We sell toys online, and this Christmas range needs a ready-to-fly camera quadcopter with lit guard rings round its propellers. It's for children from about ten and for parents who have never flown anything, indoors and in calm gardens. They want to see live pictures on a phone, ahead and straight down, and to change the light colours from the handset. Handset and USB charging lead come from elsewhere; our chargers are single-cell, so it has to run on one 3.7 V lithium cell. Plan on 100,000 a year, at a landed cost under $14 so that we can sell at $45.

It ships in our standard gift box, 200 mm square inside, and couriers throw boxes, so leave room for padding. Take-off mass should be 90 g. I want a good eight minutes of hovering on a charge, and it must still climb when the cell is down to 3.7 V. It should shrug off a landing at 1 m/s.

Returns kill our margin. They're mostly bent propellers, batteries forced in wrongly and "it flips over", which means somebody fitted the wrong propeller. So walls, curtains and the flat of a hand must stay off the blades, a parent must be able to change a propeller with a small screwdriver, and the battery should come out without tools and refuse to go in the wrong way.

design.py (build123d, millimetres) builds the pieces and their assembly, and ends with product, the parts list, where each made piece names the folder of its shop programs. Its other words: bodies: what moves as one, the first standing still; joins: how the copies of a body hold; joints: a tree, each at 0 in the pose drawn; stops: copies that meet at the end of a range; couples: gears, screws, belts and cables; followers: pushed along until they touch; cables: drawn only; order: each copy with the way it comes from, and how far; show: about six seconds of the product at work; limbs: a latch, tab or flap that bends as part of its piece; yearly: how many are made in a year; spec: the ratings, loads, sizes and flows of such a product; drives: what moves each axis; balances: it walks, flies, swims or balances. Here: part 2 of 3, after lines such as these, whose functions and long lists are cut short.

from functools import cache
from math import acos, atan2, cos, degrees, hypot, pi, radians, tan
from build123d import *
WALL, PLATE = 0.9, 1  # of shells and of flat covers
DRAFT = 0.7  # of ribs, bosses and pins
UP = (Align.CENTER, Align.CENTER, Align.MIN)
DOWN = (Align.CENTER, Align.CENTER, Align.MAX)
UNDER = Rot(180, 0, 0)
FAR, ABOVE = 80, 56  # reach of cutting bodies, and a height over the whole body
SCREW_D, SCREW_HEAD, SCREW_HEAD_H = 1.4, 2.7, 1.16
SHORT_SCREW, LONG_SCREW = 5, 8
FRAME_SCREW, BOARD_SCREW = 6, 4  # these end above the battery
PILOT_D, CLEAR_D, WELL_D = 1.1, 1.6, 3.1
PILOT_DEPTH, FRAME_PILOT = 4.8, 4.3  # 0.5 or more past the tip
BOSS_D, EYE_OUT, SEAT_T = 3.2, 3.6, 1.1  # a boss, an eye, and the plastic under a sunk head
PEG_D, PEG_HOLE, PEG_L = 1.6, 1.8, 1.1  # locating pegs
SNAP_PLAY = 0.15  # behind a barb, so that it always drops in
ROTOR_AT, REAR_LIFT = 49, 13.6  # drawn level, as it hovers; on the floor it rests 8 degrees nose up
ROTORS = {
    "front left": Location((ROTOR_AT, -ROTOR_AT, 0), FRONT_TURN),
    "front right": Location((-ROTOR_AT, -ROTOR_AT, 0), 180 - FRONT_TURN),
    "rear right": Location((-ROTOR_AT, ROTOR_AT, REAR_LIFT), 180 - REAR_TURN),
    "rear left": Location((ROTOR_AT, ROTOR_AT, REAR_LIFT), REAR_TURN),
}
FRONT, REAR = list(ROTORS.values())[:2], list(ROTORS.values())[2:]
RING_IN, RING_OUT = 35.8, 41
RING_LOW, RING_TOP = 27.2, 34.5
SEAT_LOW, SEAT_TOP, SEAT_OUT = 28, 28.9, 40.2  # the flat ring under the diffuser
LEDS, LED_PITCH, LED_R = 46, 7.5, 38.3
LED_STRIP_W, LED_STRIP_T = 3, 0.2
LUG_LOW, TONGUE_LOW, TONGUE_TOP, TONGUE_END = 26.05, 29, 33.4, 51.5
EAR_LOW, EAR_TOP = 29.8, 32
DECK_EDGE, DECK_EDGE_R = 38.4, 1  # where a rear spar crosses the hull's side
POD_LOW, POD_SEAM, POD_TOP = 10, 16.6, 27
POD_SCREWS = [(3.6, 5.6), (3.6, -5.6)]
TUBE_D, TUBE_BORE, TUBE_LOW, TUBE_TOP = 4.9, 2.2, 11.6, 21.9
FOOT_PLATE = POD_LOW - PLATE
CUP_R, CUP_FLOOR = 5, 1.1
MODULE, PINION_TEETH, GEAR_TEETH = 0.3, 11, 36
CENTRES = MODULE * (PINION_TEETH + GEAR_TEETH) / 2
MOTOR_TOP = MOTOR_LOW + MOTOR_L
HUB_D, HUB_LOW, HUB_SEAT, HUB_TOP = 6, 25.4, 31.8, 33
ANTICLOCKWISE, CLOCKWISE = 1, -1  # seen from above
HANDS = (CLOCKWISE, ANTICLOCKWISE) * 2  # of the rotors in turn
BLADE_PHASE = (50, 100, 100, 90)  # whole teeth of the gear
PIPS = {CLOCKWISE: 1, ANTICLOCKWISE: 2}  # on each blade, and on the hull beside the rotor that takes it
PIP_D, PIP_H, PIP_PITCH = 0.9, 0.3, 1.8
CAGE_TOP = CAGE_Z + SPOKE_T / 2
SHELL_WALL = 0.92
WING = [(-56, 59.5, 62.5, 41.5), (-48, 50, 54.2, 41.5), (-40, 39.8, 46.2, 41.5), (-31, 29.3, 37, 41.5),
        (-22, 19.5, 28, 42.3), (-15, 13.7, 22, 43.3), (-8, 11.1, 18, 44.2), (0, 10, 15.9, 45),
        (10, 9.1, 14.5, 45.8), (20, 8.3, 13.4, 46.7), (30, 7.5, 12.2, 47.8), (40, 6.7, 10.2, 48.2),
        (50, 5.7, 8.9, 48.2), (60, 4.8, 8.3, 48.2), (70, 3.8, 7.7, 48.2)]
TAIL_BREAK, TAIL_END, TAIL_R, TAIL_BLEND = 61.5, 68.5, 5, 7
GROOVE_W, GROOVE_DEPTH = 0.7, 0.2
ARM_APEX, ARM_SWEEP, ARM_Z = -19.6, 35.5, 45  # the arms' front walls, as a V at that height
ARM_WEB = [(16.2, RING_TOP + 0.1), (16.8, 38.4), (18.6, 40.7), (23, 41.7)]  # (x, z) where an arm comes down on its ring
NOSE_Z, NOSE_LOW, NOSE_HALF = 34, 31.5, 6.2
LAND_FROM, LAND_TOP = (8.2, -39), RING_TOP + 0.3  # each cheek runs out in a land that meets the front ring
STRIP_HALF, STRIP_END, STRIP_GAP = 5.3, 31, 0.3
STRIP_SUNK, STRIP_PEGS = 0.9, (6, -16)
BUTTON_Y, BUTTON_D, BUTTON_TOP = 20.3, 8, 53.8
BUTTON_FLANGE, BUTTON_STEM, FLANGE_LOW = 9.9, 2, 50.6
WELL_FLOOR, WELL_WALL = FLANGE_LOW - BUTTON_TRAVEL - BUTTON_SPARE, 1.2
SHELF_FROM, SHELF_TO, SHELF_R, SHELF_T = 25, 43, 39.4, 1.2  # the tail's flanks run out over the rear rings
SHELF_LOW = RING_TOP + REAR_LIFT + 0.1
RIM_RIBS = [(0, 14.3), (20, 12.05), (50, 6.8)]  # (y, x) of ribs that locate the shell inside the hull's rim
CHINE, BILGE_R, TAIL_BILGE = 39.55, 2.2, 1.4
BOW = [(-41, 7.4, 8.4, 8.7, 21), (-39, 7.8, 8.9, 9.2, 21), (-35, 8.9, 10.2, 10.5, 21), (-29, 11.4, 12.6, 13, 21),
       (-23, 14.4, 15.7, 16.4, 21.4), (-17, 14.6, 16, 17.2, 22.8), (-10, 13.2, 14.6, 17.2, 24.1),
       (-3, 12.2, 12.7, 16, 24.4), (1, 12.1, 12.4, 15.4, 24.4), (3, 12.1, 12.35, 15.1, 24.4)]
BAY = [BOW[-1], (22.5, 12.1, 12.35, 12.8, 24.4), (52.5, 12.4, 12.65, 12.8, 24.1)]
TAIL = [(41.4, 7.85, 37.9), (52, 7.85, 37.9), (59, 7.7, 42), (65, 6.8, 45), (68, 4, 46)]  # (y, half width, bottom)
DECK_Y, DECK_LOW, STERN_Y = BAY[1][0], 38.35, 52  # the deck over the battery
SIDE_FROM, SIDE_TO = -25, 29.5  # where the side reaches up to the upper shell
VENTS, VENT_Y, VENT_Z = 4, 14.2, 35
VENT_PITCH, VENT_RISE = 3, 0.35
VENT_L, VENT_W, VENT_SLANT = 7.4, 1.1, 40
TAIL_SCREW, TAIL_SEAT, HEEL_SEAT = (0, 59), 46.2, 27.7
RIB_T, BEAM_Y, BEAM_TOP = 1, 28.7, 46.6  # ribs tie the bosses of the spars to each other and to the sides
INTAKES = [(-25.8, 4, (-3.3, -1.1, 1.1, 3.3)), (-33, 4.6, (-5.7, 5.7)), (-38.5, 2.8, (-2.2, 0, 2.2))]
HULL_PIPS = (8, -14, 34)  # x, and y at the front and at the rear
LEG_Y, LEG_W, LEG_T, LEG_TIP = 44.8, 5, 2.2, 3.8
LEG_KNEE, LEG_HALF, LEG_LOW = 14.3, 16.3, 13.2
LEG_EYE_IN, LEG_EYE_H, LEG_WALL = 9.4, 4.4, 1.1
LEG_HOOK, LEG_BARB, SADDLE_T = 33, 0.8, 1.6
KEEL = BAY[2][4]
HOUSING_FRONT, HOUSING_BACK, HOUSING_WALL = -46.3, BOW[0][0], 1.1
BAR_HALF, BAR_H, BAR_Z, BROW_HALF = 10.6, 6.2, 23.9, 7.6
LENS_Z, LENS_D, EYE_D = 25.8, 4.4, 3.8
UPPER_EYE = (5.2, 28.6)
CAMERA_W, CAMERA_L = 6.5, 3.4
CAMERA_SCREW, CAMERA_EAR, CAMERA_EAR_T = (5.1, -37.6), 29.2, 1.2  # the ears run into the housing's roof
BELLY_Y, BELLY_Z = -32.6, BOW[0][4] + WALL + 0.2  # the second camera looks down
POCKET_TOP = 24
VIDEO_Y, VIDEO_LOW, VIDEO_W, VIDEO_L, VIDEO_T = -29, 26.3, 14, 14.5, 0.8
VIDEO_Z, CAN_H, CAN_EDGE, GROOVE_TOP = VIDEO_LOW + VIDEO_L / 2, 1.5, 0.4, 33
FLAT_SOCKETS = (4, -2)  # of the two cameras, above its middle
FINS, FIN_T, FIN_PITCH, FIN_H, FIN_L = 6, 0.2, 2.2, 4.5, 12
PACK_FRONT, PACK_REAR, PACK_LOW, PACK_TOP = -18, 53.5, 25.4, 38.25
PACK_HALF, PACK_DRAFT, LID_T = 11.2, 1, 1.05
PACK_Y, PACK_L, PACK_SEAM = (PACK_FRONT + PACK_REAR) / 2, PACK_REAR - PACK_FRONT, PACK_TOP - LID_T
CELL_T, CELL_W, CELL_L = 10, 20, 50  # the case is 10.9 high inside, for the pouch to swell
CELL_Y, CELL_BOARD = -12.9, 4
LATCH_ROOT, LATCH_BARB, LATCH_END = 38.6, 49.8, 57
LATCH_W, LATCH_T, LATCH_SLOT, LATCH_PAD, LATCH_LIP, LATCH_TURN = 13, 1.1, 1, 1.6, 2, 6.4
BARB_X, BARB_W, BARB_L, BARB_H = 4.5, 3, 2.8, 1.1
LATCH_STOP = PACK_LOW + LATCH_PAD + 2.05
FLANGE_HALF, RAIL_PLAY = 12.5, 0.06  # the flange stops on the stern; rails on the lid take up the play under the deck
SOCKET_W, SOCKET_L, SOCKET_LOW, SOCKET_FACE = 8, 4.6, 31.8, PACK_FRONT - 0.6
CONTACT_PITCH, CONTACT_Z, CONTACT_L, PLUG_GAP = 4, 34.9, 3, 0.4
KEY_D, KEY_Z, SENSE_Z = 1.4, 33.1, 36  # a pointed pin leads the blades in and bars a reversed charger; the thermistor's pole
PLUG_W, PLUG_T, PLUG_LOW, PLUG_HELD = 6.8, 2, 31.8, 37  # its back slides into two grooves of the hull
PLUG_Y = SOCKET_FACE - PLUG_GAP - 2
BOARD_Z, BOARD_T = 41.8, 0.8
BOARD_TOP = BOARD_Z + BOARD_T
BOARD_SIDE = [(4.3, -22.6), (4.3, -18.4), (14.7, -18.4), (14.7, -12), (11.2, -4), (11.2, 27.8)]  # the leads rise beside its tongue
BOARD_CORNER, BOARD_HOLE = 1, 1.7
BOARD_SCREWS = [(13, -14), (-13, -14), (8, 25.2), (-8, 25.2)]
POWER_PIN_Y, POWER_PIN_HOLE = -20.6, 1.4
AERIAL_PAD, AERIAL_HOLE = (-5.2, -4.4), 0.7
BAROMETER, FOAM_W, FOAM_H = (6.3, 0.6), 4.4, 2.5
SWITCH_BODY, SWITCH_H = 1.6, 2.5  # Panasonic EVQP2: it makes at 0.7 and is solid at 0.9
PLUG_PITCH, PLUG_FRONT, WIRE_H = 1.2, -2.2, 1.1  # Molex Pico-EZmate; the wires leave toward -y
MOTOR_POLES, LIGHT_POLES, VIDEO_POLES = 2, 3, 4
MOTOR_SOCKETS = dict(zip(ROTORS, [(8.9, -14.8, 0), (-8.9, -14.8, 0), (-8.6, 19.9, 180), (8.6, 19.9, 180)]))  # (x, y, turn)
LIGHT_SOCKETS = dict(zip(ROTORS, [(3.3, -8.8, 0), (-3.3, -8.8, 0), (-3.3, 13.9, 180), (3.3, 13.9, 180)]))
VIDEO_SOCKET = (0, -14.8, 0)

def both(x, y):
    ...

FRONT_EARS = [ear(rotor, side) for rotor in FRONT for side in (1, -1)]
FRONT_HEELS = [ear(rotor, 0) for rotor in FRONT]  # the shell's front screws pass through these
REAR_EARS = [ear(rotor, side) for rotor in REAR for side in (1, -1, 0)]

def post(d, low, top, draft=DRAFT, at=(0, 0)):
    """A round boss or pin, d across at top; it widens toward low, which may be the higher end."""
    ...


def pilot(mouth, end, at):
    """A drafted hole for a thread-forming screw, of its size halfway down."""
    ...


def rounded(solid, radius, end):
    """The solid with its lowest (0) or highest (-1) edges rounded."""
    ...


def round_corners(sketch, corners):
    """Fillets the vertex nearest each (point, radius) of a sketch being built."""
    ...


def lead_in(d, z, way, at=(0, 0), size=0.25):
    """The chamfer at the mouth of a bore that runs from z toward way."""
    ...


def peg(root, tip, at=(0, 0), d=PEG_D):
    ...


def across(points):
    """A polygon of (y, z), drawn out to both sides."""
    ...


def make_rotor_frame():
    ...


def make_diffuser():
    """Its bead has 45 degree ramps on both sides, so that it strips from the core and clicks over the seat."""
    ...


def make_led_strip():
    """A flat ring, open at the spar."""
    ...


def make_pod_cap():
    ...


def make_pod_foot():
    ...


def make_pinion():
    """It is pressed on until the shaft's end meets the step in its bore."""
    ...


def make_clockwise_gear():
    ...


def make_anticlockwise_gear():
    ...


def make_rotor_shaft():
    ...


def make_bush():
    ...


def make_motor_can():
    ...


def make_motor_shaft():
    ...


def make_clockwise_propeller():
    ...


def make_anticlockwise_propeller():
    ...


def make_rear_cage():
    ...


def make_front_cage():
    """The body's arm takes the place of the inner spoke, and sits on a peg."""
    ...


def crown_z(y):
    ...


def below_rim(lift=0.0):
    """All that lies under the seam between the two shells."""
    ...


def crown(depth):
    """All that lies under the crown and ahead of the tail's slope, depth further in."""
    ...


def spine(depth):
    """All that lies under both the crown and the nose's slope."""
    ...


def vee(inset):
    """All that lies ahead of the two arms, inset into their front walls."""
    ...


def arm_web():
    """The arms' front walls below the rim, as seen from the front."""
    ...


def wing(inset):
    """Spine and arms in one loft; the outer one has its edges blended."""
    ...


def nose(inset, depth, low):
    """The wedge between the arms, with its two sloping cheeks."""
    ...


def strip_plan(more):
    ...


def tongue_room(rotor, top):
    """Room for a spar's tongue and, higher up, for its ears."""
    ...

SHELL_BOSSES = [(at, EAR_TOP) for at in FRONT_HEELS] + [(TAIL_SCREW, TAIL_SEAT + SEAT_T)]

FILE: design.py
def shell_posts():
    """Screw bosses, the walls that close the body over the front spars, and the ribs that locate it."""
    posts = [post(BOSS_D, ABOVE, low, at=at) for at, low in SHELL_BOSSES]
    for rotor, side in zip(FRONT, (-1, 1)):
        with BuildPart() as wall:
            with BuildSketch(Plane.XY.offset(TONGUE_TOP + 0.2)):
                with Locations((RING_OUT + 0.5, side * 2.3)):
                    Rectangle(WALL, 8.6)
            extrude(amount=16, taper=-0.6)
        posts.append(rotor * wall.part)
    for y, x in RIM_RIBS:
        z = rim_z(y)
        with BuildPart() as rib:
            with BuildSketch(Plane.XZ.offset(-y)):
                Polygon((x - 1.7, z - 1.3), (x - 0.8, z - 1.3), (x, z + 0.1), (x + 2.5, z + 0.1), (x + 2.5, ABOVE), (x - 1.9, ABOVE), align=None)
                mirror(about=Plane.YZ)
            extrude(amount=0.6, both=True)
        posts += rib.solids()
    return posts


def flange_plan(play):
    """The button's flange, whose flat keeps the sign upright."""
    with BuildSketch() as plan:
        Circle(BUTTON_FLANGE / 2 + play)
        with Locations((0, -BUTTON_D / 2 - 0.3 - play)):
            Rectangle(BUTTON_FLANGE, 2, align=(Align.CENTER, Align.MAX), mode=Mode.SUBTRACT)
    return plan.sketch


def button_well(wall=0.0):
    """The room for the flange under the strip, or with a wall the cup round it."""
    with BuildPart() as well:
        extrude(Pos(0, BUTTON_Y, WELL_FLOOR - wall) * flange_plan(0.2 + wall), amount=ABOVE - WELL_FLOOR, taper=-DRAFT)
    return well.part


def ring_room(more=0.0):
    """What the two rear rings take up, with their play."""
    return [post(2 * RING_OUT + 0.2, RING_LOW + REAR_LIFT, SHELF_LOW + more, 0, at) for at in both(ROTOR_AT, ROTOR_AT)]


def shelves():
    """From each flank out over the rear ring, as far as the foot of the cage."""
    with BuildPart() as shelf:
        with BuildSketch(Plane.XY.offset(SHELF_LOW + SHELF_T)):
            Polygon((0, SHELF_FROM), (20, SHELF_FROM), (20, SHELF_TO), (0, SHELF_TO), align=None)
            with Locations((ROTOR_AT, ROTOR_AT)):
                Circle(SHELF_R, mode=Mode.SUBTRACT)
            fillet(vertices().sort_by(Axis.X)[-1], 0.6)
        extrude(amount=-3)
        mirror(about=Plane.YZ)
        add(ring_room(), mode=Mode.SUBTRACT)
    return shelf.part


def lands():
    """Between the nose's cheeks and the front rings, over the spars' forward ears."""
    with BuildPart() as land:
        with BuildSketch(Plane.XY.offset(NOSE_LOW)):
            Polygon(*both(*LAND_FROM)[::-1], *both(ARM_WEB[0][0] + 2, ARM_APEX), align=None)
            with Locations(*both(ROTOR_AT, -ROTOR_AT)):
                Circle(RING_OUT + 0.1, mode=Mode.SUBTRACT)
        extrude(amount=LAND_TOP - NOSE_LOW)
    return land.part & vee(SHELL_WALL / 2)


@cache
def make_upper_shell():
    bed = strip_plan(STRIP_GAP + WALL) - spine(STRIP_SUNK + WALL)
    with BuildPart() as shell:
        # spine, arms and shelves, the arms' front walls, which come down on the rings, and the nose
        add((wing(0) + shelves()) - below_rim())
        add([arm_web() & (vee(SHELL_WALL) - vee(0)), nose(0, 0, NOSE_LOW) & vee(SHELL_WALL), lands()])
        add([wing(SHELL_WALL) - bed, nose(SHELL_WALL, STRIP_SUNK + WALL, NOSE_LOW - 1)], mode=Mode.SUBTRACT)
        add([tongue_room(rotor, TONGUE_TOP + 0.2) for rotor in FRONT], mode=Mode.SUBTRACT)

        # bosses, the button's well, and sockets for the front cages' pegs
        add([body & shell_core() for body in shell_posts()])
        add(button_well(WELL_WALL) & spine(STRIP_SUNK + WALL / 2))
        for x, y in both(ROTOR_AT, -ROTOR_AT):
            add(post(EYE_OUT, crown_z(y) - 0.6, CAGE_TOP, 0, (x, y)))
            add(post(PEG_HOLE, CAGE_TOP, crown_z(y) - SHELL_WALL - 0.1, 0, (x, y)), mode=Mode.SUBTRACT)
            add(lead_in(PEG_HOLE, CAGE_TOP, 1, (x, y), 0.45), mode=Mode.SUBTRACT)
        add([pilot(low, low + PILOT_DEPTH, at) for at, low in SHELL_BOSSES], mode=Mode.SUBTRACT)

        # bed of the strip, the groove along the tail, and the holes
        groove = Solid.make_box(GROOVE_W, TAIL_END - STRIP_END, 20, Plane((-GROOVE_W / 2, STRIP_END, 50.5)))
        add([strip_plan(STRIP_GAP) - spine(STRIP_SUNK), groove - crown(GROOVE_DEPTH)], mode=Mode.SUBTRACT)
        holes = [(BUTTON_STEM + 0.7, BUTTON_Y), *[(PEG_HOLE, y) for y in STRIP_PEGS]]
        add([button_well(), *[post(d, BOARD_TOP, ABOVE, 0, (0, y)) for d, y in holes]], mode=Mode.SUBTRACT)
    return shell.part


@cache
def shell_core():
    """All that lies under the middle of the shell's wall."""
    half = SHELL_WALL / 2
    under = Solid.make_box(44, 100, 26, Plane((-22, -32, 20))) & below_rim(-0.5)
    return wing(half) + (under - vee(half)) + nose(half, STRIP_SUNK + WALL / 2, NOSE_LOW - 1)


def make_top_strip():
    with BuildPart() as strip:
        add(spine(-0.1) - spine(STRIP_SUNK))
        add(strip_plan(0).moved(Pos(0, 0, NOSE_LOW)), mode=Mode.INTERSECT)
        add([peg(crown_z(y) - STRIP_SUNK / 2, crown_z(y) - STRIP_SUNK - PEG_L, (0, y)) for y in STRIP_PEGS])
        add(post(BUTTON_D + 0.6, WELL_FLOOR, ABOVE, 0, (0, BUTTON_Y)), mode=Mode.SUBTRACT)
    return strip.part


def make_power_button():
    with BuildPart() as button:
        add(rounded(post(BUTTON_D - 0.1, FLANGE_LOW, BUTTON_TOP), 0.4, -1))
        extrude(Plane.XY.offset(FLANGE_LOW) * flange_plan(0), amount=WALL)
        add(post(BUTTON_D - 2.1, FLANGE_LOW, BUTTON_TOP - 1.3), mode=Mode.SUBTRACT)
        add(post(BUTTON_STEM, BUTTON_TOP - 1.3, BOARD_TOP + SWITCH_H))  # it stands on the switch
        # the finger finds it by a sunk ring and bar
        with BuildSketch(Plane.XY.offset(BUTTON_TOP)):
            Circle(2.5)
            Circle(1.8, mode=Mode.SUBTRACT)
            with Locations((0, -2)):
                Rectangle(2, 2, mode=Mode.SUBTRACT)
            with Locations((0, -1.4)):
                Rectangle(0.7, 2.8)
        extrude(amount=-0.25, mode=Mode.SUBTRACT)
    return button.part


# ---------------------------------------------------------------- lower shell


def rim_z(y):
    a, b = next((a, b) for a, b in zip(WING, WING[1:]) if y <= b[0])
    return a[3] + (b[3] - a[3]) * (y - a[0]) / (b[0] - a[0])


def tub_section(y, side, radius):
    """A closed section at y from the (x, z) of one side, bottom first, with round bilges."""
    face = Face(Wire.make_polygon([(x, y, z) for x, z in side] + [(-x, y, z) for x, z in side[::-1]]))
    return face.fillet_2d(radius, face.vertices().group_by(Axis.Z)[0]).outer_wire()


def hull_sections(rows, inset, past=0.0):
    sections = []
    for k, (y, low, chine, rim, bottom) in enumerate(rows):
        a, b = (row if row in BOW[:-2] else rows[k] for row in (rows[max(k - 1, 0)], rows[min(k + 1, len(rows) - 1)]))
        w = inset * (hypot(1, (b[2] - a[2]) / (b[0] - a[0])) if b[0] > a[0] else 1)
        flare = (rim - chine) / (rim_z(y) - CHINE)
        top = rim_z(y) + 1 + inset
        side = [(low - w, bottom + inset), (chine - w, CHINE + inset * flare / 2),
                (chine + flare * (top - CHINE) - w * hypot(1, flare), top)]
        sections.append(tub_section(y - past * (k == 0), side, BILGE_R - inset))
    return sections


@cache
def hull_body(inset, rear=len(BAY)):
    """The flowing bow and the straight battery bay, as far back as that row of BAY."""
    bow = Solid.make_loft(hull_sections(BOW, inset, inset / 3))
    return bow + Solid.make_loft(hull_sections(BAY[:rear], inset), ruled=True)


def tail_body(inset):
    """The boom behind the deck: its outside narrows upward and its inside widens, both for draft."""
    sections = []
    for (y, half, bottom), shift in zip(TAIL, (-1, 0.8, 0, 0, -1)):
        floor, foot, draft = (max(bottom + 1.25 * inset, CHINE), half - inset - 0.3, 0.15) if inset else (bottom, half, -0.15)
        sections.append(tub_section(y + shift * inset, [(foot, floor), (foot + draft, 50 + inset)], TAIL_BILGE - inset))
    return Solid.make_loft(sections, ruled=True)


def above_hull(under_rim, drop=0.0):
    """All that lies over the hull's rim, which steps down at the nose and beside the rear rings."""
    return (across([(-FAR, NOSE_LOW - drop), (SIDE_FROM - 0.3, NOSE_LOW - drop), (SIDE_FROM + 0.3, 60), (-FAR, 60)])
            + across([(SIDE_TO + 0.3, CHINE - drop), (FAR, CHINE - drop), (FAR, 60), (SIDE_TO - 0.3, 60)])
            + (across([(-FAR, 40), (FAR, 40), (FAR, 60), (-FAR, 60)]) - under_rim))


def hull_ends():
    """What lies ahead of the bow and behind the stern."""
    return [across([(BOW[0][0] + 0.25, 19), (BOW[0][0], 32), (-FAR, 32), (-FAR, 19)]),
            across([(STERN_Y - 0.3, 20), (FAR, 20), (FAR, 41), (STERN_Y + 0.1, 41)])]


def deck_z(y):
    """The underside of the deck, which rises toward the stern as the floor falls."""
    (y0, *_, z0), (y1, *_, z1) = BAY[1:]
    return DECK_LOW + (z0 - z1) * (y - y0) / (y1 - y0)


def tunnel():
    """The battery's way under the deck. It widens toward the stern, for its slide."""
    (y0, low0, chine0, _, z0), (y1, low1, chine1, _, z1) = BAY[1:]
    wall = WALL + 0.04
    def section(y):
        t = (y - y0) / (y1 - y0)
        low, chine, z = low0 + (low1 - low0) * t, chine0 + (chine1 - chine0) * t, z0 + (z1 - z0) * t
        return tub_section(y, [(low - wall, z + wall), (chine - wall, deck_z(y))], BILGE_R - wall)
    return Solid.make_loft([section(y0 - 0.2), section(STERN_Y + 3)], ruled=True)


def side_holes():
    """Vents, and the slots for the rear legs' hooks."""
    with BuildPart() as holes:
        with BuildSketch(Plane.YZ):
            with Locations(*[(VENT_Y + k * VENT_PITCH, VENT_Z + k * VENT_RISE) for k in range(VENTS)]):
                SlotOverall(VENT_L, VENT_W, rotation=90 + VENT_SLANT)
            with Locations((LEG_Y, LEG_HOOK + 0.9)):
                Rectangle(LEG_W + 0.4, 1.9 + 2 * SNAP_PLAY)
        extrude(amount=20, both=True)
    return holes.part


# Bosses as (place, top, depth of the pilot) for the rotor frames, the flight board and the camera housing
FLOOR_BOSSES = [*[(at, EAR_LOW, FRAME_PILOT + 0.3) for at in FRONT_EARS], *[(at, BOARD_Z, BOARD_SCREW) for at in BOARD_SCREWS[:2]],
                *[(at, CAMERA_EAR, PILOT_DEPTH) for at in both(*CAMERA_SCREW)]]
DECK_BOSSES = [*[(at, EAR_LOW + REAR_LIFT, FRAME_PILOT) for at in REAR_EARS], *[(at, BOARD_Z, BOARD_SCREW) for at in BOARD_SCREWS[2:]]]
# Wells for the upper shell's screws, as (place, lower end, seat of the head, top)
WELLS = [(at, BOW[4][4] + 0.4, HEEL_SEAT, EAR_LOW) for at in FRONT_HEELS] + [(TAIL_SCREW, 41, TAIL_SEAT, TAIL_SEAT + SEAT_T)]
TAIL_WAIST = 43  # where the tail's well is widest


def latch_windows():
    """For the pack's two barbs."""
    with BuildPart() as windows:
        with Locations(*[(x, y, KEEL - 1) for x, y in both(BARB_X, LATCH_BARB + 0.3)]):
            Box(BARB_W + 0.8, BARB_L + 0.8, 1.2 + WALL, align=(Align.CENTER, Align.MAX, Align.MIN))
    return windows.part


def rib(start, end, low, top, thickness=RIB_T):
    """A drafted rib between two places in plan."""
    run = Vector(end) - Vector(start)
    with BuildPart() as plate:
        with BuildSketch(Plane((*start, top), x_dir=run, z_dir=(0, 0, 1))):
            Rectangle(run.length, thickness, align=(Align.MIN, Align.CENTER))
        extrude(amount=low - top, taper=-0.5)
    return plate.part


def grooved_posts(y, width, thickness, stop, top):
    """Two posts whose grooves take the edges of an upright plate, down to the height stop."""
    with BuildPart() as posts:
        with BuildSketch(Plane((0, y, top))):
            with Locations(*both(width / 2 + 0.05, 0)):
                Rectangle(2 * WALL, thickness + 0.2 + 2 * WALL)
        extrude(amount=BOW[0][4] - top, taper=-0.5)
        for low, taper in ((stop, 0.5), (top - 0.6, 25)):
            with BuildSketch(Plane((0, y, low))):
                Rectangle(width + 0.05, thickness + 0.1)
            extrude(amount=top - low, taper=-taper, mode=Mode.SUBTRACT)
    return posts.part


def bow_ribs():
    """Under the front spars: a bulkhead through both heels, and ties from each heel to its ears and the plug's post, and along the side.
    A web joins each forward ear's boss to the video module's post."""
    floor, under, y = BOW[0][4], LUG_LOW - 0.2, FRONT_HEELS[0][1]
    ribs = [rib(*both(FRONT_HEELS[0][0] - 2, y), floor, HEEL_SEAT + SEAT_T)]
    for heel, forward, outer, board in zip(FRONT_HEELS, FRONT_EARS[::3], FRONT_EARS[1:3], BOARD_SCREWS):
        ribs += [rib(heel, outer, floor, under, 2 * RIB_T), rib(heel, forward, floor, under, 1.4 * RIB_T),
                 rib(heel, (heel[0] * 0.55, y), floor, HEEL_SEAT + SEAT_T, 2.4 * RIB_T),
                 rib(outer, (outer[0] * 0.92, board[1]), floor, EAR_LOW - 0.1, 1.6 * RIB_T),
                 rib((forward[0] * 0.78, VIDEO_Y), (forward[0] * 0.9, VIDEO_Y), floor, EAR_LOW - 0.1, VIDEO_T + 2 * WALL)]
    return ribs


def deck_ribs():
    """Two beams across the deck carry the rear spars' heels between them; a third rib props the board under its switch."""
    under, level = TONGUE_LOW + REAR_LIFT - 0.15, EAR_LOW + REAR_LIFT - 0.1
    fore, aft, heel = REAR_EARS[3:]
    ribs = [rib(*both(BAY[1][2] - WALL / 2, BEAM_Y), CHINE, level), rib(*both(fore[0] - 2.2, BEAM_Y), CHINE, BEAM_TOP),
            rib(*both(*aft), CHINE, level), rib(*both(aft[0] - 2.2, aft[1]), CHINE, BEAM_TOP),
            rib(*both(*heel), CHINE, under, 2 * RIB_T), rib((0, heel[1]), (0, aft[1]), CHINE, under, 1.6 * RIB_T),
            rib(*both(BOARD_SCREWS[2][0] - 4, DECK_Y + RIB_T), CHINE, BOARD_Z)]
    for way in (1, -1):
        ribs += [rib((way * heel[0], BEAM_Y), (way * heel[0], heel[1]), CHINE, under),
                 rib((way * aft[0], aft[1]), (way * (TAIL[0][1] - 0.7), TAIL[0][0] + 0.5), CHINE, level)]
    return ribs


def deck_chamfers():
    """They clear the fillets of the rear spars."""
    x, size = hull_half(CHINE), DECK_EDGE_R / 2 + 0.2
    with BuildPart() as chamfers:
        with BuildSketch(Plane.XZ.offset(-SIDE_TO - 0.5)):
            Polygon((x - size - 0.2, CHINE + 0.1), (x + 0.1, CHINE - size - 0.2), (x + 0.1, CHINE + 0.1), align=None)
            mirror(about=Plane.YZ)
        extrude(amount=SIDE_TO + 2 - LEG_Y)
    return chamfers.part


def hull_pips():
    """On the belly, beside each rotor: as many as on the blades that it takes."""
    x, front, rear = HULL_PIPS
    pips = []
    for rotor, hand in zip(ROTORS.values(), HANDS):
        y = front if rotor in FRONT else rear
        a, b = next((a, b) for a, b in zip(BOW + BAY[1:], BOW[1:] + BAY[1:]) if y <= b[0])
        belly, way = a[4] + (b[4] - a[4]) * (y - a[0]) / (b[0] - a[0]), 1 if rotor.position.X > 0 else -1
        pips += [post(PIP_D, belly + WALL / 2, belly - PIP_H, 0, (way * (x - k * PIP_PITCH), y)) for k in range(PIPS[hand])]
    return pips


@cache
def make_lower_shell():
    floor, tube = BOW[0][4] + WALL, WELL_D + 2 * WALL
    over_deck = hull_body(WALL) & across([(DECK_Y - 1, CHINE), (FAR, CHINE), (FAR, 60), (DECK_Y - 1, 60)])
    with BuildPart() as hull:
        # the tub with its deck, the tail, and the openings
        add(hull_body(0))
        add([hull_body(WALL, 2) + over_deck, above_hull(below_rim()), *hull_ends()], mode=Mode.SUBTRACT)
        add((tail_body(0) - tail_body(WALL)) & below_rim())
        add([tunnel(), side_holes(), latch_windows(), deck_chamfers()], mode=Mode.SUBTRACT)

        # inside the bow: bosses, ribs, the belly camera's pocket, and grooves for the video module and the battery plug
        with BuildSketch(Plane((0, BELLY_Y, floor - 0.3))):
            Rectangle(CAMERA_W + 2.1, CAMERA_W + 2.1)
        extrude(amount=POCKET_TOP - floor + 0.3, taper=0.6)
        inside = [*[post(BOSS_D, floor - 1, top, at=at) for at, top, _ in FLOOR_BOSSES], *bow_ribs(),
                  *[post(tube, floor - 1, seat + SEAT_T, at=at) for at, _, seat, _ in WELLS[:2]],
                  grooved_posts(VIDEO_Y, VIDEO_W, VIDEO_T, VIDEO_LOW, GROOVE_TOP), grooved_posts(PLUG_Y, PLUG_W, PLUG_T, HEEL_SEAT, PLUG_HELD)]
        add([body & hull_body(WALL / 2) for body in inside])
        add([tongue_room(rotor, FAR) for rotor in FRONT], mode=Mode.SUBTRACT)
        add([post(BOSS_D, seat + SEAT_T, top, at=at) for at, _, seat, top in WELLS[:2]])
        # the outer ears' bosses swell out of the sides
        add([rounded(post(BOSS_D - 0.15, EAR_LOW, EAR_LOW - FRAME_PILOT - 1.3, at=at), 0.8, 0) for at in FRONT_EARS[1:3]])

        # on the deck and in the tail
        add([*[post(BOSS_D, CHINE, top, at=at) for at, top, _ in DECK_BOSSES], *deck_ribs(), *hull_pips()])
        at, low, _, top = WELLS[2]
        add([post(tube + 0.1, TAIL_WAIST, low, at=at), post(tube + 0.05, TAIL_WAIST, top, at=at)])

        with BuildSketch(Plane((0, BELLY_Y, BELLY_Z))):
            Rectangle(CAMERA_W + 0.2, CAMERA_W + 0.2)
        extrude(amount=POCKET_TOP - floor, taper=-0.6, mode=Mode.SUBTRACT)
        holes = [post(LENS_D + 0.3, floor - 2, floor + 1, 0, (0, BELLY_Y))]
        holes += [pilot(top, top - depth, at) for at, top, depth in FLOOR_BOSSES + DECK_BOSSES]
        holes += [post(WELL_D, low - 3, seat, at=at) + post(CLEAR_D, seat, top, 0, at) for at, low, seat, top in WELLS]
        add(holes, mode=Mode.SUBTRACT)
        with BuildSketch(Plane.XY.offset(floor - 2)):
            for y, length, places in INTAKES:
                with Locations(*[(x, y) for x in places]):
                    SlotOverall(length, VENT_W, rotation=90)
        extrude(amount=2.8, mode=Mode.SUBTRACT)
    return hull.part


def hull_half(z):
    """Half the hull's width at the rear legs."""
    _, low, chine, _, bottom = BAY[2]
    return low + (chine - low) * (z - bottom) / (CHINE - bottom)

def make_rear_legs():
    """A saddle under the stern that snaps into both sides of the hull; each leg is braced by an eye."""
    top, under, eye_low = LEG_HOOK + 1.6, KEEL - SADDLE_T, KEEL - LEG_EYE_H
    side = hull_half(top)
    leg = [(LEG_KNEE - LEG_T + 0.4, eye_low), (LEG_HALF - LEG_T, LEG_LOW), (LEG_HALF, LEG_LOW), (LEG_KNEE, KEEL)]
    hook = [(side + LEG_WALL, top), (side, top), (side - LEG_BARB, LEG_HOOK + 0.5), (side - LEG_BARB, LEG_HOOK), (hull_half(LEG_HOOK), LEG_HOOK)]
    saddle = [(hull_half(KEEL), KEEL), (0, KEEL), (0, under), (LEG_EYE_IN, under), (LEG_EYE_IN + 0.2, eye_low)]
    with BuildPart() as legs:
        with BuildSketch(Plane.XZ.offset(-LEG_Y)) as section:
            Polygon(*leg, *hook, *saddle, align=None)
            round_corners(section, [(leg[1], 0.9), (leg[2], 1), (leg[3], 4), (saddle[3], 0.5), (saddle[4], 0.9)])
            with Locations((LEG_EYE_IN + 2, KEEL - LEG_EYE_H / 2)):
                RectangleRounded(1.6, LEG_EYE_H - 2 * LEG_WALL, 0.5, mode=Mode.SUBTRACT)
            mirror(about=Plane.YZ)
        extrude(amount=LEG_W / 2, both=True)
        # from the side, each leg tapers to a round tip
        with BuildSketch(Plane.YZ) as outline:
            flank = [(LEG_TIP / 2, LEG_LOW), (LEG_W / 2, eye_low), (LEG_W / 2, top)]
            Polygon(*[(LEG_Y + y, z) for y, z in flank], *[(LEG_Y - y, z) for y, z in flank[::-1]], align=None)
            fillet(outline.vertices().group_by(Axis.Y)[0], LEG_TIP / 2 - 0.3)
        extrude(amount=FAR, both=True, mode=Mode.INTERSECT)
    return legs.part


def housing_outline(inset):
    """The camera housing from the front: a bar with round ends under a narrower brow."""
    with BuildSketch() as outline:
        with Locations((0, BAR_Z)):
            SlotOverall(2 * (BAR_HALF - inset), BAR_H - 2 * inset)
        with Locations((0, (BAR_Z + NOSE_LOW - 0.05) / 2)):
            RectangleRounded(2 * (BROW_HALF - inset), NOSE_LOW - 0.05 - BAR_Z - 2 * inset, 1.8 - inset)
    return outline.sketch


def make_camera_housing():
    back = HOUSING_BACK
    face = Plane.XZ.offset(-HOUSING_FRONT)
    with BuildPart() as housing:
        with BuildSketch(Plane.XZ.offset(-back)):
            add(housing_outline(0))
        extrude(amount=back - HOUSING_FRONT, taper=1)
        fillet(housing.faces().sort_by(Axis.Y)[0].edges(), 0.8)
        with BuildSketch(Plane.XZ.offset(-back)):
            add(housing_outline(HOUSING_WALL))
        extrude(amount=back - HOUSING_FRONT - HOUSING_WALL, taper=1, mode=Mode.SUBTRACT)
        # bezel of the lens, and the dummy lenses beside it
        with Locations(face):
            for places, d in (([(0, LENS_Z)], LENS_D + 2.2), (both(BAR_HALF - BAR_H / 2, BAR_Z), EYE_D), (both(*UPPER_EYE), EYE_D - 0.8)):
                for at in places:
                    add(rounded(post(d, 0, 0.5, 5, at), 0.35, -1))
            with Locations((0, LENS_Z)):
                Cylinder(LENS_D / 2 + 0.1, 4, mode=Mode.SUBTRACT)
        # two ribs hold the camera square
        with BuildSketch(Plane.XZ.offset(0.1 - HOUSING_FRONT - HOUSING_WALL)):
            with Locations(*both((CAMERA_W + PLATE) / 2 + 0.05, (BAR_Z - BAR_H / 2 + NOSE_LOW) / 2)):
                Rectangle(PLATE, NOSE_LOW - BAR_Z + BAR_H / 2 - HOUSING_WALL)
        extrude(amount=-2.6, taper=0.6)
        # ears into the lower shell
        with BuildSketch(Plane.XY.offset(CAMERA_EAR)):
            with Locations(*both(*CAMERA_SCREW)):
                Circle(EYE_OUT / 2)
                Rectangle(EYE_OUT, CAMERA_SCREW[1] - HOUSING_FRONT - WALL, align=(Align.CENTER, Align.MAX))
                Circle(CLEAR_D / 2, mode=Mode.SUBTRACT)
        extrude(amount=CAMERA_EAR_T)
    return housing.part


def make_camera():
    """Lens toward +z; the shoulder round it lies on z = 0."""
    with BuildPart() as camera:
        Box(CAMERA_W, CAMERA_W, CAMERA_L, align=DOWN)
        Cylinder(LENS_D / 2, 1.1, align=UP)
        with Locations((0, 0, 1.1)):
            CounterSinkHole(0.6, 1.4, 0.6, 130)
    return camera.part


def make_video_module():
    """The can is on +z; the sockets of the cameras' flat cables are on the other face, open toward +y."""
    with BuildPart() as module:
        Box(VIDEO_W, VIDEO_L, VIDEO_T)
        with Locations((0, CAN_EDGE - VIDEO_L / 2, VIDEO_T / 2)):
            Box(VIDEO_W - 2.6, FIN_L, CAN_H, align=(Align.CENTER, Align.MIN, Align.MIN))
        with Locations(*[(0, y, -VIDEO_T / 2) for y in FLAT_SOCKETS]):
            Box(8.4, 3, 1, align=(Align.CENTER, Align.MAX, Align.MAX))
            with Locations((0, 0, -0.5)):
                Box(6.7, 3, 0.3, mode=Mode.SUBTRACT)
    return module.part


def make_heat_sink():
    """A strip folded to and fro; three of its crests lie on the module's can."""
    with BuildPart() as sink:
        with BuildSketch(Plane.XZ):
            with Locations((-FIN_T / 2, 0)):
                Rectangle((FINS - 1) * FIN_PITCH + FIN_T, FIN_H, align=(Align.MIN, Align.MIN))
            with Locations(*[((k + 0.5) * FIN_PITCH, FIN_H / 2 + FIN_T * (-1) ** k) for k in range(FINS - 1)]):
                Rectangle(FIN_PITCH - FIN_T, FIN_H, mode=Mode.SUBTRACT)
        extrude(amount=-FIN_L)
    return sink.part


# ---------------------------------------------------------------- battery pack


def pack_plan(inset):
    with BuildSketch() as plan:
        with Locations((0, PACK_Y)):
            RectangleRounded(2 * (PACK_HALF - inset), PACK_L - 2 * inset, max(2.2 - inset, 0.4))
    return plan.sketch


def pack_body(inset):
    with BuildPart() as body:
        with BuildSketch(Plane.XY.offset(PACK_SEAM)):
            add(pack_plan(inset))
        extrude(amount=PACK_LOW + inset - PACK_SEAM, taper=PACK_DRAFT)
        fillet(body.faces().sort_by(Axis.Z)[0].edges(), 1.5 - inset)
    return body.part


def pack_notches():
    """The ways through the tray's end walls, for the socket and for the latch."""
    with BuildPart() as notches:
        for y, width, length, low in ((PACK_FRONT, SOCKET_W - 1.2, 3.2, SOCKET_LOW), (PACK_REAR + 1, LATCH_W + 2 * LATCH_SLOT, 7, PACK_LOW - 0.1)):
            with BuildSketch(Plane.XY.offset(low)):
                with Locations((0, y)):
                    Rectangle(width, length)
            extrude(amount=PACK_TOP - low, taper=-0.6)
    return notches.part


def make_battery_tray():
    outside, room = pack_body(0), pack_body(WALL)
    floor, pad = PACK_LOW + LATCH_T, PACK_LOW + LATCH_PAD
    with BuildPart() as tray:
        add(outside)
        with BuildSketch(Plane((0, STERN_Y + 0.03, PACK_SEAM))):
            Rectangle(2 * FLANGE_HALF, PACK_REAR - STERN_Y + 0.1, align=(Align.CENTER, Align.MIN))
        extrude(amount=PACK_LOW + 3 - PACK_SEAM, taper=0.6)
        add([room, pack_notches()], mode=Mode.SUBTRACT)
        add(rib(*both(PACK_HALF, LATCH_ROOT - RIB_T / 2 - 0.1), PACK_LOW, PACK_SEAM) & pack_body(WALL / 2))  # it shuts the cell in

        # the tongue between its two slots, thickened toward the thumb's pad, with its barbs, a ridge and a lip to pull on
        with BuildSketch(Plane.XY.offset(PACK_LOW)):
            with Locations(*both((LATCH_W + LATCH_SLOT) / 2 - 0.02, LATCH_ROOT)):
                RectangleRounded(LATCH_SLOT, PACK_REAR - LATCH_ROOT, 0.45, align=(Align.CENTER, Align.MIN))
        extrude(amount=WALL, mode=Mode.SUBTRACT)
        with BuildSketch(Plane.YZ):
            Polygon((LATCH_ROOT - 0.5, PACK_LOW), (LATCH_END - 1.3, PACK_LOW), (LATCH_END - 1.2, PACK_LOW - LATCH_LIP),
                    (LATCH_END - 0.1, PACK_LOW - LATCH_LIP), (LATCH_END, PACK_LOW), (LATCH_END, pad), (LATCH_BARB - 1, pad),
                    (LATCH_BARB - 3, floor), (LATCH_ROOT - 0.5, floor), align=None)
            with Locations((LATCH_END - 3.2, PACK_LOW)):
                Trapezoid(1, 0.3, 50, rotation=180, align=(Align.CENTER, Align.MIN))
        extrude(amount=LATCH_W / 2 - 0.02, both=True)
        with BuildSketch(*[Plane.YZ.offset(x) for x in (BARB_X, -BARB_X)]):
            Polygon((LATCH_BARB - BARB_L, PACK_LOW), (LATCH_BARB - 0.5, PACK_LOW - BARB_H), (LATCH_BARB, PACK_LOW - BARB_H),
                    (LATCH_BARB, PACK_LOW), align=None)
        extrude(amount=BARB_W / 2, both=True)
    return tray.part


def make_battery_lid():
    with BuildPart() as lid:
        extrude(Plane.XY.offset(PACK_SEAM) * pack_plan(0), amount=LID_T)
        with BuildSketch(*[Plane.YZ.offset(x) for x in (BARB_X, -BARB_X)]):
            start, end = DECK_Y + 1, STERN_Y - 0.5
            Polygon((start - 1, PACK_TOP), (end + 1, PACK_TOP), (end, deck_z(end) - RAIL_PLAY), (start, deck_z(start) - RAIL_PLAY), align=None)
        extrude(amount=0.6, both=True)
        # lips locate it in the tray for welding; the ridge that melts into the seam is left off
        with Locations(*both(PACK_HALF - WALL - PLATE / 2 - 0.1, CELL_Y + CELL_L / 2 - 1)), Locations((0, 0, PACK_SEAM)):
            Box(PLATE, CELL_L, 0.5, align=DOWN)
        with Locations(*[(x, y, PACK_SEAM) for x, y in both(6.3, PACK_FRONT + WALL + PLATE / 2 + 0.1)]):
            Box(2.6, PLATE, 0.5, align=DOWN)
        # a wall backs the socket and keeps it off the pouch
        with BuildSketch(Plane((0, SOCKET_FACE + SOCKET_L, PACK_SEAM))):
            Rectangle(SOCKET_W + 1.2, LID_T, align=(Align.CENTER, Align.MIN))
        extrude(amount=SOCKET_LOW - 0.6 - PACK_SEAM, taper=0.5)
        # the rear wall closes the tray, and its two fins stop the thumb's pad
        with BuildSketch(Plane((0, PACK_REAR, PACK_SEAM))):
            Rectangle(LATCH_W + 2 * LATCH_SLOT, 1.2, align=(Align.CENTER, Align.MAX))
            with Locations(*both(BARB_X, -1)):
                Rectangle(1.2, LATCH_END - PACK_REAR + 0.6, align=(Align.CENTER, Align.MIN))
        extrude(amount=LATCH_STOP - PACK_SEAM, taper=0.6)
    return lid.part


def make_cell():
    with BuildPart() as cell:
        with BuildSketch(Plane.XZ.offset(-CELL_Y)):
            with Locations((0, PACK_LOW + WALL)):
                RectangleRounded(CELL_W, CELL_T, 2, align=(Align.CENTER, Align.MIN))
        extrude(amount=-CELL_L)
        fillet(cell.faces().sort_by(Axis.Y)[-1].edges(), 1.8)
        with Locations((0, CELL_Y, PACK_LOW + WALL + 0.5)):
            Box(CELL_W - 3, CELL_BOARD, 2.8, align=(Align.CENTER, Align.MAX, Align.MIN))  # protection board under tape
    return cell.part


def contact_blades():
    """Two blades and, below their middle, the longer key pin."""
    root = SOCKET_FACE - PLUG_GAP
    with BuildPart() as pins:
        with Locations(*[(x, root, CONTACT_Z) for x in (CONTACT_PITCH / 2, -CONTACT_PITCH / 2)]):
            Box(0.5, PLUG_GAP + CONTACT_L, 2.4, align=(Align.CENTER, Align.MIN, Align.CENTER))
        with Locations(Plane((0, root, KEY_Z), z_dir=(0, 1, 0))):
            Cylinder(KEY_D / 2, PLUG_GAP + CONTACT_L, align=UP)
            with Locations((0, 0, PLUG_GAP + CONTACT_L)):
                Cone(KEY_D / 2, 0.15, 1.2, align=UP)
    return pins.part


def make_battery_socket():
    with BuildPart() as socket:
        with Locations((0, SOCKET_FACE, SOCKET_LOW)):
            Box(SOCKET_W, SOCKET_L, PACK_SEAM - SOCKET_LOW, align=(Align.CENTER, Align.MIN, Align.MIN))
        with Locations(*[(x, PACK_FRONT - 0.05, SOCKET_LOW) for x in (SOCKET_W / 2, -SOCKET_W / 2)]):
            # grooves for the tray's wall
            Box(1.3, WALL + 0.35, 8, align=(Align.CENTER, Align.MIN, Align.MIN), mode=Mode.SUBTRACT)
        add(contact_blades(), mode=Mode.SUBTRACT)
        # funnels, and the thermistor's slot
        with BuildSketch(Plane.XZ.offset(-SOCKET_FACE - 0.8)):
            with Locations(*both(CONTACT_PITCH / 2, CONTACT_Z)):
                Rectangle(0.5, 2.4)
        extrude(amount=0.8, taper=-35, mode=Mode.SUBTRACT)
        with Locations(Plane((0, SOCKET_FACE, KEY_Z), z_dir=(0, 1, 0))):
            Cone(KEY_D / 2 + 0.4, KEY_D / 2, 0.8, align=UP, mode=Mode.SUBTRACT)
        with Locations((0, SOCKET_FACE, SENSE_Z)):
            Box(0.5, 2 * CONTACT_L, 1.2, mode=Mode.SUBTRACT)
    return socket.part


def make_battery_plug():
    with BuildPart() as plug:
        with Locations((0, PLUG_Y, BOARD_Z)):
            Box(PLUG_W, PLUG_T, BOARD_Z - PLUG_LOW, align=DOWN)
            Box(PLUG_W - 2, SOCKET_FACE - PLUG_GAP - PLUG_Y, BOARD_Z - PLUG_LOW, align=(Align.CENTER, Align.MIN, Align.MAX))
        add(contact_blades())
        with Locations(*[(x, POWER_PIN_Y, BOARD_Z) for x in (CONTACT_PITCH / 2, -CONTACT_PITCH / 2)]):
            Cylinder(POWER_PIN_HOLE / 2 - 0.1, BOARD_T + 0.7, align=UP)  # solder tails
    return plug.part


# ---------------------------------------------------------------- flight board


BOARD_OUTLINE = BOARD_SIDE + [(-x, y) for x, y in BOARD_SIDE[::-1]]


def board_outline():
    with BuildSketch() as outline:
        Polygon(*BOARD_OUTLINE, align=None)
        fillet(outline.vertices(), BOARD_CORNER)
    return outline.sketch


def make_flight_board():
    with BuildPart() as board:
        extrude(board_outline(), amount=BOARD_T)
        with Locations(*BOARD_SCREWS):
            Hole(BOARD_HOLE / 2)
        with Locations(*both(CONTACT_PITCH / 2, POWER_PIN_Y)):
            Hole(POWER_PIN_HOLE / 2)
        with Locations(AERIAL_PAD):
            Hole(AERIAL_HOLE / 2)
    return board.part


def make_sensor_foam():
    """Keeps the rotors' wash and the light off the barometer."""
    with BuildPart() as foam:
        Box(FOAM_W, FOAM_W, FOAM_H, align=UP)
        Box(3, 3, 1.2, align=UP, mode=Mode.SUBTRACT)
    return foam.part


def plug_width(poles):
    return poles * PLUG_PITCH + 0.4


def make_lead_socket(poles):
    width = plug_width(poles)
    with BuildPart() as socket:
        with Locations((0, -0.25, 0)):
            Box(width + 1.4, 4.5, 1.4, align=UP)
        with Locations((0, PLUG_FRONT, 0.2)):
            Box(width, 3.6, 2, align=(Align.CENTER, Align.MIN, Align.MIN), mode=Mode.SUBTRACT)
        with Locations((0, PLUG_FRONT, 0.7)):
            Box(width - 0.6, 2, 1, align=UP, mode=Mode.SUBTRACT)  # the wires leave over a low wall
        with Locations((width / 2, 1.4, 0)):
            Box(1.2, 1.2, 1.4, align=UP)  # key
    return socket.part


def make_lead_plug(poles):
    width = plug_width(poles)
    with BuildPart() as plug:
        with Locations((0, PLUG_FRONT, 0.2)):
            Box(width + 0.04, 3.6, 1.45, align=(Align.CENTER, Align.MIN, Align.MIN))
        with Locations((width / 2, 1.4, 0)):
            Box(1.2, 1.2, 2, align=UP, mode=Mode.SUBTRACT)
    return plug.part


def make_switch_body():
    with BuildPart() as body:
        Box(4.7, 3.5, SWITCH_BODY, align=UP)
        with Locations(*[(0, y, 0) for y in (0.85, -0.85)]):
            Box(5.5, 0.6, 0.15, align=UP)  # terminals
        with Locations((0, 0, SWITCH_BODY)):
            Hole(1.1, 0.5 + SWITCH_H - SWITCH_BODY)
    return body.part


def make_switch_plunger():
    with BuildPart() as plunger:
        with Locations((0, 0, SWITCH_BODY - 0.5)):
            Cylinder(1.05, SWITCH_H - SWITCH_BODY + 0.5, align=UP)
    return plunger.part


def make_screw(length):
    with BuildPart() as screw:
        with BuildSketch(Plane.XZ):
            Polygon((0, -length), (0.15, -length), (SCREW_D / 2, 0.8 * SCREW_D - length), (SCREW_D / 2, 0), (SCREW_HEAD / 2, 0),
                    (SCREW_HEAD / 2, 0.67), (0.95, SCREW_HEAD_H), (0, SCREW_HEAD_H), align=None)
        revolve(axis=Axis.Z)
        with Locations((0, 0, SCREW_HEAD_H)):
            Box(1.5, 0.35, 0.7, align=DOWN, mode=Mode.SUBTRACT)
            Box(0.35, 1.5, 0.7, align=DOWN, mode=Mode.SUBTRACT)
    return screw.part


# ---------------------------------------------------------------- cables


def socket_at(place):
    x, y, turn = place
    return Location((x, y, BOARD_TOP), turn)


def poles(place, count):
    """Where each pole's wire enters its plug, and which way it runs there."""
    return [placed(socket_at(place), ((k - (count - 1) / 2) * PLUG_PITCH, PLUG_FRONT, WIRE_H), (0, 1, 0)) for k in range(count)]


def placed(at, point, way):
    return (at * Pos(*point)).position, (at * Pos(*way)).position - at.position


def cable(d, colour, points, body="frame"):
    through = [[body, list(at), list(Vector(way).normalized())] for at, way in points]
    return {"d": d, "finish": f"{colour} plastic", "through": through}


def motor_way(lane, aft):
    """Out of the foot, up beside the motor, along the duct and out under the tongue toward the side aft, in a rotor's own axes.
    The two lie side by side in the foot; in the duct, lane 1 lies under lane -1."""
    y, out, bend = lane * aft * 0.41, CUP_FLOOR + 0.42, 2.45
    rise, over = CENTRES + 5.2, 0.4 * (1 - lane)
    return [((rise - 3.8, y, out), (1, 0, 0)), ((rise - bend, y, out), (1, 0, 0)), ((rise, y, out + bend), (0, 0, 1)),
            ((rise + 0.7 - over, 0.7 * y, 7.5), (0, 0, 1)), ((rise + 0.7 - over, 0, POD_LOW), (0, 0, 1)),
            ((16, 0, 13.2 + over), (1, 0, 0.2)), ((23, 0, 15.3 + 1.1 * over), (1, 0, 0.45)),
            ((31, 0, 20.6 + 1.4 * over), (1, 0, 0.9)), ((35.6, 0, 25.1 + 1.4 * over), (1, 0, 0.8)), ((40, 0, 26.6 + over), (1, 0, -0.05)),
            ((44.3 + over / 2, 0, 26.4 + over), (1, 0, 0)), ((46.7 + over / 2, aft * 2.4, 26.5 + over), (0, aft, 0.15)),
            ((46.6 + 1.1 * over, aft * (4.8 + over / 4), 29.2 + over), (0, 0, 1))]


def light_way(lane, aft):
    """From one end of the strip over the spar's neck, and along the channel of its tongue."""
    r, y, z = LED_R - 0.4 + 0.6 * lane, aft * 0.55 * lane, EAR_TOP + 0.33
    return [((r, aft * 5.5, SEAT_TOP + LED_STRIP_T), (0, 0, 1)), ((r, aft * 5.5, 31), (0, 0, 1)), ((r, aft * 3.6, z + 0.4), (0, -aft, 0)),
            ((r + 2.1, y, z), (1, 0, 0)), ((44.6, y, z), (1, 0, 0))]


def rotor_leads(name, hand):
    """The motor's pair and the light's three wires are laid in open ways, each with its plug already on."""
    rotor, side, leads = ROTORS[name], 1 if "left" in name else -1, []
    up, front = (0, 0, 1), rotor in FRONT
    # the mesh reverses: a clockwise propeller takes an anticlockwise motor, whose leads are white (+) and black
    for colour, (end, into) in zip(("white", "black") if hand == CLOCKWISE else ("red", "blue"), poles(MOTOR_SOCKETS[name], MOTOR_POLES)):
        lane = 1 if abs(end.X) > abs(MOTOR_SOCKETS[name][0]) else -1
        points = [placed(rotor, *step) for step in motor_way(lane, -side)]
        x, y, _ = points[-1][0]
        if front:
            points += [((end.X, end.Y - 2.7, end.Z - 2.7), up)]
        else:
            points += [((x, y, 46.2), up), ((x + side, y - 3.4, 49.3), (0.5 * side, -1, 0)),
                       ((end.X - side * 0.8, BEAM_Y - 1.5, 47.6), (0.3 * side, -1, -0.7))]
        leads.append(cable(0.8, colour, [*points, (end, into)]))
    for colour, (end, into) in zip(("yellow", "blue", "green"), poles(LIGHT_SOCKETS[name], LIGHT_POLES)):
        lane = round((abs(end.X) - abs(LIGHT_SOCKETS[name][0])) / PLUG_PITCH) * (1 if front else -1)
        points = [placed(rotor, *step) for step in light_way(lane, -side)]
        if front:
            rise = placed(rotor, (46.7, -side * 0.55 * lane, 34.5), up)
            points += [rise, ((side * (10.1 + 0.55 * lane), -22.8, 42.4), (0, 0.3, 1)),
                       ((side * (8.6 + 0.6 * lane), -18.6, 45.8), (-0.7 * side, 1, 0)), ((end.X + side * 0.3, -13.2, 44.7), (-0.3 * side, 1, -0.45))]
            into += (0, 0, -0.2)
        else:
            points += [placed(rotor, (47.2, -side * 0.55 * lane, 33.8), (1, 0, 0.5)), ((side * (2.7 - 0.6 * lane), BEAM_Y + 1, 47.8), (0, -1, -0.1)),
                       ((end.X, BUTTON_Y - 1, 45), (0, -1, -0.45))]
        leads.append(cable(0.5, colour, [*points, (end, into)]))
    return leads


def body_leads():
    up, down, aft = (0, 0, 1), (0, 0, -1), (0, 1, 0)
    back, top = VIDEO_Y + VIDEO_T / 2, VIDEO_LOW + VIDEO_L
    leads = []
    # the video module's supply and serial pair
    for colour, x, (end, into) in zip(("red", "black", "white", "yellow"), (-5.4, -4.6, 4.6, 5.4), poles(VIDEO_SOCKET, VIDEO_POLES)):
        leads.append(cable(0.5, colour, [((x, back, top - 2), aft), ((0.85 * x, back + 2.8, top + 0.8), (-0.06 * x, 0.4, 1)),
                                         (((x + 2 * end.X) / 3, -22.4, BOARD_TOP + 2), (-0.08 * x, 1, 0)), (end, into)]))
    # the cameras' flat cables loop down into their sockets, which stay within reach
    upper, lower = [(0, back + 0.5, VIDEO_Z + z) for z in FLAT_SOCKETS]
    leads.append(cable(0.2, "orange", [((0, HOUSING_FRONT + HOUSING_WALL + CAMERA_L, LENS_Z + 2.4), aft), ((0, -38.4, 32), up),
                                       ((0, -35.8, 38.9), (0, 1, 0.7)), ((0, -29.6, top + 1.4), (0, 1, 0.1)),
                                       ((0, back + 0.8, top - 0.4), down), (upper, down)]))
    leads.append(cable(0.2, "orange", [((0, BELLY_Y + 2, BELLY_Z + CAMERA_L + 0.1), aft), ((0, back + 1, BELLY_Z + CAMERA_L + 0.2), aft),
                                       ((0, back + 3.3, 28), up), ((0, back + 3.3, lower[2] + 1), up),
                                       ((0, back + 1.9, lower[2] + 2.4), (0, -1, 0)), (lower, down)]))
    # aerials under the spine: the video module's on the left, the radio's further aft on the right
    leads.append(cable(0.6, "grey", [((3.4, VIDEO_Y, top), up), ((3.4, -27.6, 43.2), (0, 1, 0.8)),
                                     ((3.4, -23, 46), (0, 1, 0.2)), ((3.4, -6, 47.6), (0, 1, 0.1))]))
    x, y = AERIAL_PAD
    leads.append(cable(0.6, "grey", [((x, y, BOARD_TOP), up), ((x - 0.3, y + 3.6, BOARD_TOP + 3.6), (-0.1, 1, 0.05)),
                                     ((-7.6, 21, 47.6), (-0.1, 1, 0.05))]))
    # from the cell's protection board to the pack's socket: both poles and the thermistor
    for x, d, colour in ((CONTACT_PITCH / 2, 1.6, "red"), (-CONTACT_PITCH / 2, 1.6, "black"), (0, 0.5, "white")):
        leads.append(cable(d, colour, [((x, CELL_Y - 2.4, PACK_LOW + WALL + 3.3), up), ((x, CELL_Y - 2.4, SOCKET_LOW), up)], "pack"))
    return leads


if __name__ == "__main__":
    frame, cap, foot = make_rotor_frame(), make_pod_cap(), make_pod_foot()
    diffuser, led_strip = make_diffuser(), make_led_strip()
    can, spindle, pinion = make_motor_can(), make_motor_shaft(), make_pinion()
    clockwise_gear, anticlockwise_gear = make_clockwise_gear(), make_anticlockwise_gear()
    shaft, bush = make_rotor_shaft(), make_bush()
    front_cage, rear_cage = make_front_cage(), make_rear_cage()
    clockwise, anticlockwise = make_clockwise_propeller(), make_anticlockwise_propeller()
    camera = make_camera()
    motor_socket, light_socket = make_lead_socket(MOTOR_POLES), make_lead_socket(LIGHT_POLES)
    motor_plug, light_plug = make_lead_plug(MOTOR_POLES), make_lead_plug(LIGHT_POLES)
    screw, long_screw = make_screw(SHORT_SCREW), make_screw(LONG_SCREW)
    frame_screw, board_screw = make_screw(FRAME_SCREW), make_screw(BOARD_SCREW)
    ears = [(*xy, EAR_TOP) for xy in FRONT_EARS] + [(*xy, EAR_TOP + REAR_LIFT) for xy in REAR_EARS]
    video = Pos(0, VIDEO_Y, VIDEO_Z) * Rot(90, 0, 0)
    rotors = list(ROTORS.values())
    spun = [at * Rot(0, 0, phase) for at, phase in zip(rotors, BLADE_PHASE)]
    motors = [at * Pos(CENTRES, 0, MOTOR_TOP) for at in rotors]
    assembly = Compound(children=[
        Location() * make_lower_shell(),  # Lower shell-1
        Location() * make_upper_shell(),  # Upper shell-1
        Location() * make_top_strip(),  # Top strip-1
        Pos(0, BUTTON_Y) * make_power_button(),  # Power button-1
        Location() * make_rear_legs(),  # Rear legs-1
        Location() * make_camera_housing(),  # Camera housing-1
        *[at * frame for at in rotors],  # Rotor frame
        *[at * diffuser for at in rotors],  # Diffuser
        *[at * led_strip for at in rotors],  # LED strip
        *[at * cap for at in rotors],  # Pod cap
        *[at * foot for at in rotors],  # Pod foot
        *[at * end * bush for at in rotors for end in (Pos(0, 0, TUBE_TOP), Pos(0, 0, TUBE_LOW) * UNDER)],  # Bush
        *[at * shaft for at in spun],  # Rotor shaft
        *[at * clockwise_gear for at in spun[::2]],  # Clockwise gear
        *[at * anticlockwise_gear for at in spun[1::2]],  # Anticlockwise gear
        *[at * Pos(CENTRES, 0) * pinion for at in rotors],  # Pinion
        *[at * can for at in motors[1::2]],  # Motor can
        *[at * spindle for at in motors[1::2]],  # Motor shaft
        *[at * can for at in motors[::2]],  # Reverse motor can
        *[at * spindle for at in motors[::2]],  # Reverse motor shaft
        *[at * clockwise for at in spun[::2]],  # Clockwise propeller
        *[at * anticlockwise for at in spun[1::2]],  # Anticlockwise propeller
        *[at * front_cage for at in FRONT],  # Front cage
        *[at * rear_cage for at in REAR],  # Rear cage
        Pos(0, HOUSING_FRONT + HOUSING_WALL, LENS_Z) * Rot(90, 0, 0) * camera,  # Camera-1
        Pos(0, BELLY_Y, BELLY_Z) * UNDER * camera,  # Camera-2
        video * make_video_module(),  # Video module-1
        video * Pos(-(FINS - 1) * FIN_PITCH / 2, -VIDEO_L / 2 + CAN_EDGE, VIDEO_T / 2 + CAN_H) * make_heat_sink(),  # Heat sink-1
        Pos(0, 0, BOARD_Z) * make_flight_board(),  # Flight board-1
        Pos(*BAROMETER, BOARD_TOP) * make_sensor_foam(),  # Sensor foam-1
        Location() * make_battery_plug(),  # Battery plug-1
        Pos(0, BUTTON_Y, BOARD_TOP) * make_switch_body(),  # Switch body-1
        Pos(0, BUTTON_Y, BOARD_TOP) * make_switch_plunger(),  # Switch plunger-1
        *[socket_at(at) * motor_socket for at in MOTOR_SOCKETS.values()],  # Motor socket
        *[socket_at(at) * motor_plug for at in MOTOR_SOCKETS.values()],  # Motor plug
        *[socket_at(at) * light_socket for at in LIGHT_SOCKETS.values()],  # Light socket
        *[socket_at(at) * light_plug for at in LIGHT_SOCKETS.values()],  # Light plug
        socket_at(VIDEO_SOCKET) * make_lead_socket(VIDEO_POLES),  # Lead socket-1
        socket_at(VIDEO_SOCKET) * make_lead_plug(VIDEO_POLES),  # Lead plug-1
        Location() * make_battery_tray(),  # Battery tray-1
        Location() * make_battery_lid(),  # Battery lid-1
        Location() * make_cell(),  # Cell-1
        Location() * make_battery_socket(),  # Battery socket-1
        *[at * Pos(0, 0, HUB_SEAT) * screw for at in spun],  # Propeller screw
        *[at * Pos(*xy, FOOT_PLATE) * UNDER * screw for at in rotors for xy in POD_SCREWS],  # Pod screw
        *[Pos(*at) * frame_screw for at in ears],  # Frame screw
        *[Pos(*xy, BOARD_TOP) * board_screw for xy in BOARD_SCREWS],  # Board screw
        *[Pos(*xy, CAMERA_EAR + CAMERA_EAR_T) * screw for xy in both(*CAMERA_SCREW)],  # Camera screw
        *[Pos(*xy, seat) * UNDER * long_screw for xy, _, seat, _ in WELLS[:2]],  # Shell screw
        Pos(*TAIL_SCREW, TAIL_SEAT) * UNDER * screw,  # Tail screw-1
    ])


# ---------------------------------------------------------------- product


def copies(name, *numbers):
    return [f"{name}-{n}" for n in numbers]


def put(names, way=(0, 0, 1), travel=25):
    return {"put": names if isinstance(names, list) else [names], "from": list(way), "travel": travel}


def moulded(name, material, finish):
    return name, {"folder": name.lower().replace(" ", "_"), "material": material, "finish": finish}


def bought(name, what, material, finish, grams, **more):
    return name, {"bought": what, "material": material, "finish": finish, "grams": grams, **more}


WHITE, BLUE, MILKY = "#dfe2e6 plastic", "#1489dc plastic", "#dcfff9 plastic"
BELOW = (0, 0, -1)
MOTOR = "coreless motor 7 x 20, {}, shaft 1 x 3 with straight knurl, 3.7 V, 0.37 ohm, 70000 rpm unloaded, 2.2 A loaded"
CLOCKWISE_MOTOR, REVERSE_MOTOR = MOTOR.format("clockwise (red and blue leads)"), MOTOR.format("anticlockwise (white and black leads)")
SWITCH = "tactile switch Panasonic EVQP2, 4.7 x 3.5 x 2.5, surface mount, 2.4 N, travel 0.7"
PROPELLERS = ["Clockwise propeller-1", "Anticlockwise propeller-1", "Clockwise propeller-2", "Anticlockwise propeller-2"]
CAGES = copies("Front cage", 1, 2) + copies("Rear cage", 1, 2)
UNITS = list(zip(range(1, 5), ROTORS, PROPELLERS, CAGES))
GEARS = {n: propeller.replace("propeller", "gear") for n, _, propeller, _ in UNITS}
MOTORS = {1: ("Reverse motor can-1", "Reverse motor shaft-1"), 2: ("Motor can-1", "Motor shaft-1"),
          3: ("Reverse motor can-2", "Reverse motor shaft-2"), 4: ("Motor can-2", "Motor shaft-2")}
SOCKETS = [*copies("Motor socket", *MOTORS), *copies("Light socket", *MOTORS), "Lead socket-1"]
PLUGS = [name.replace("socket", "plug") for name in SOCKETS]
RATIO = GEAR_TEETH / PINION_TEETH
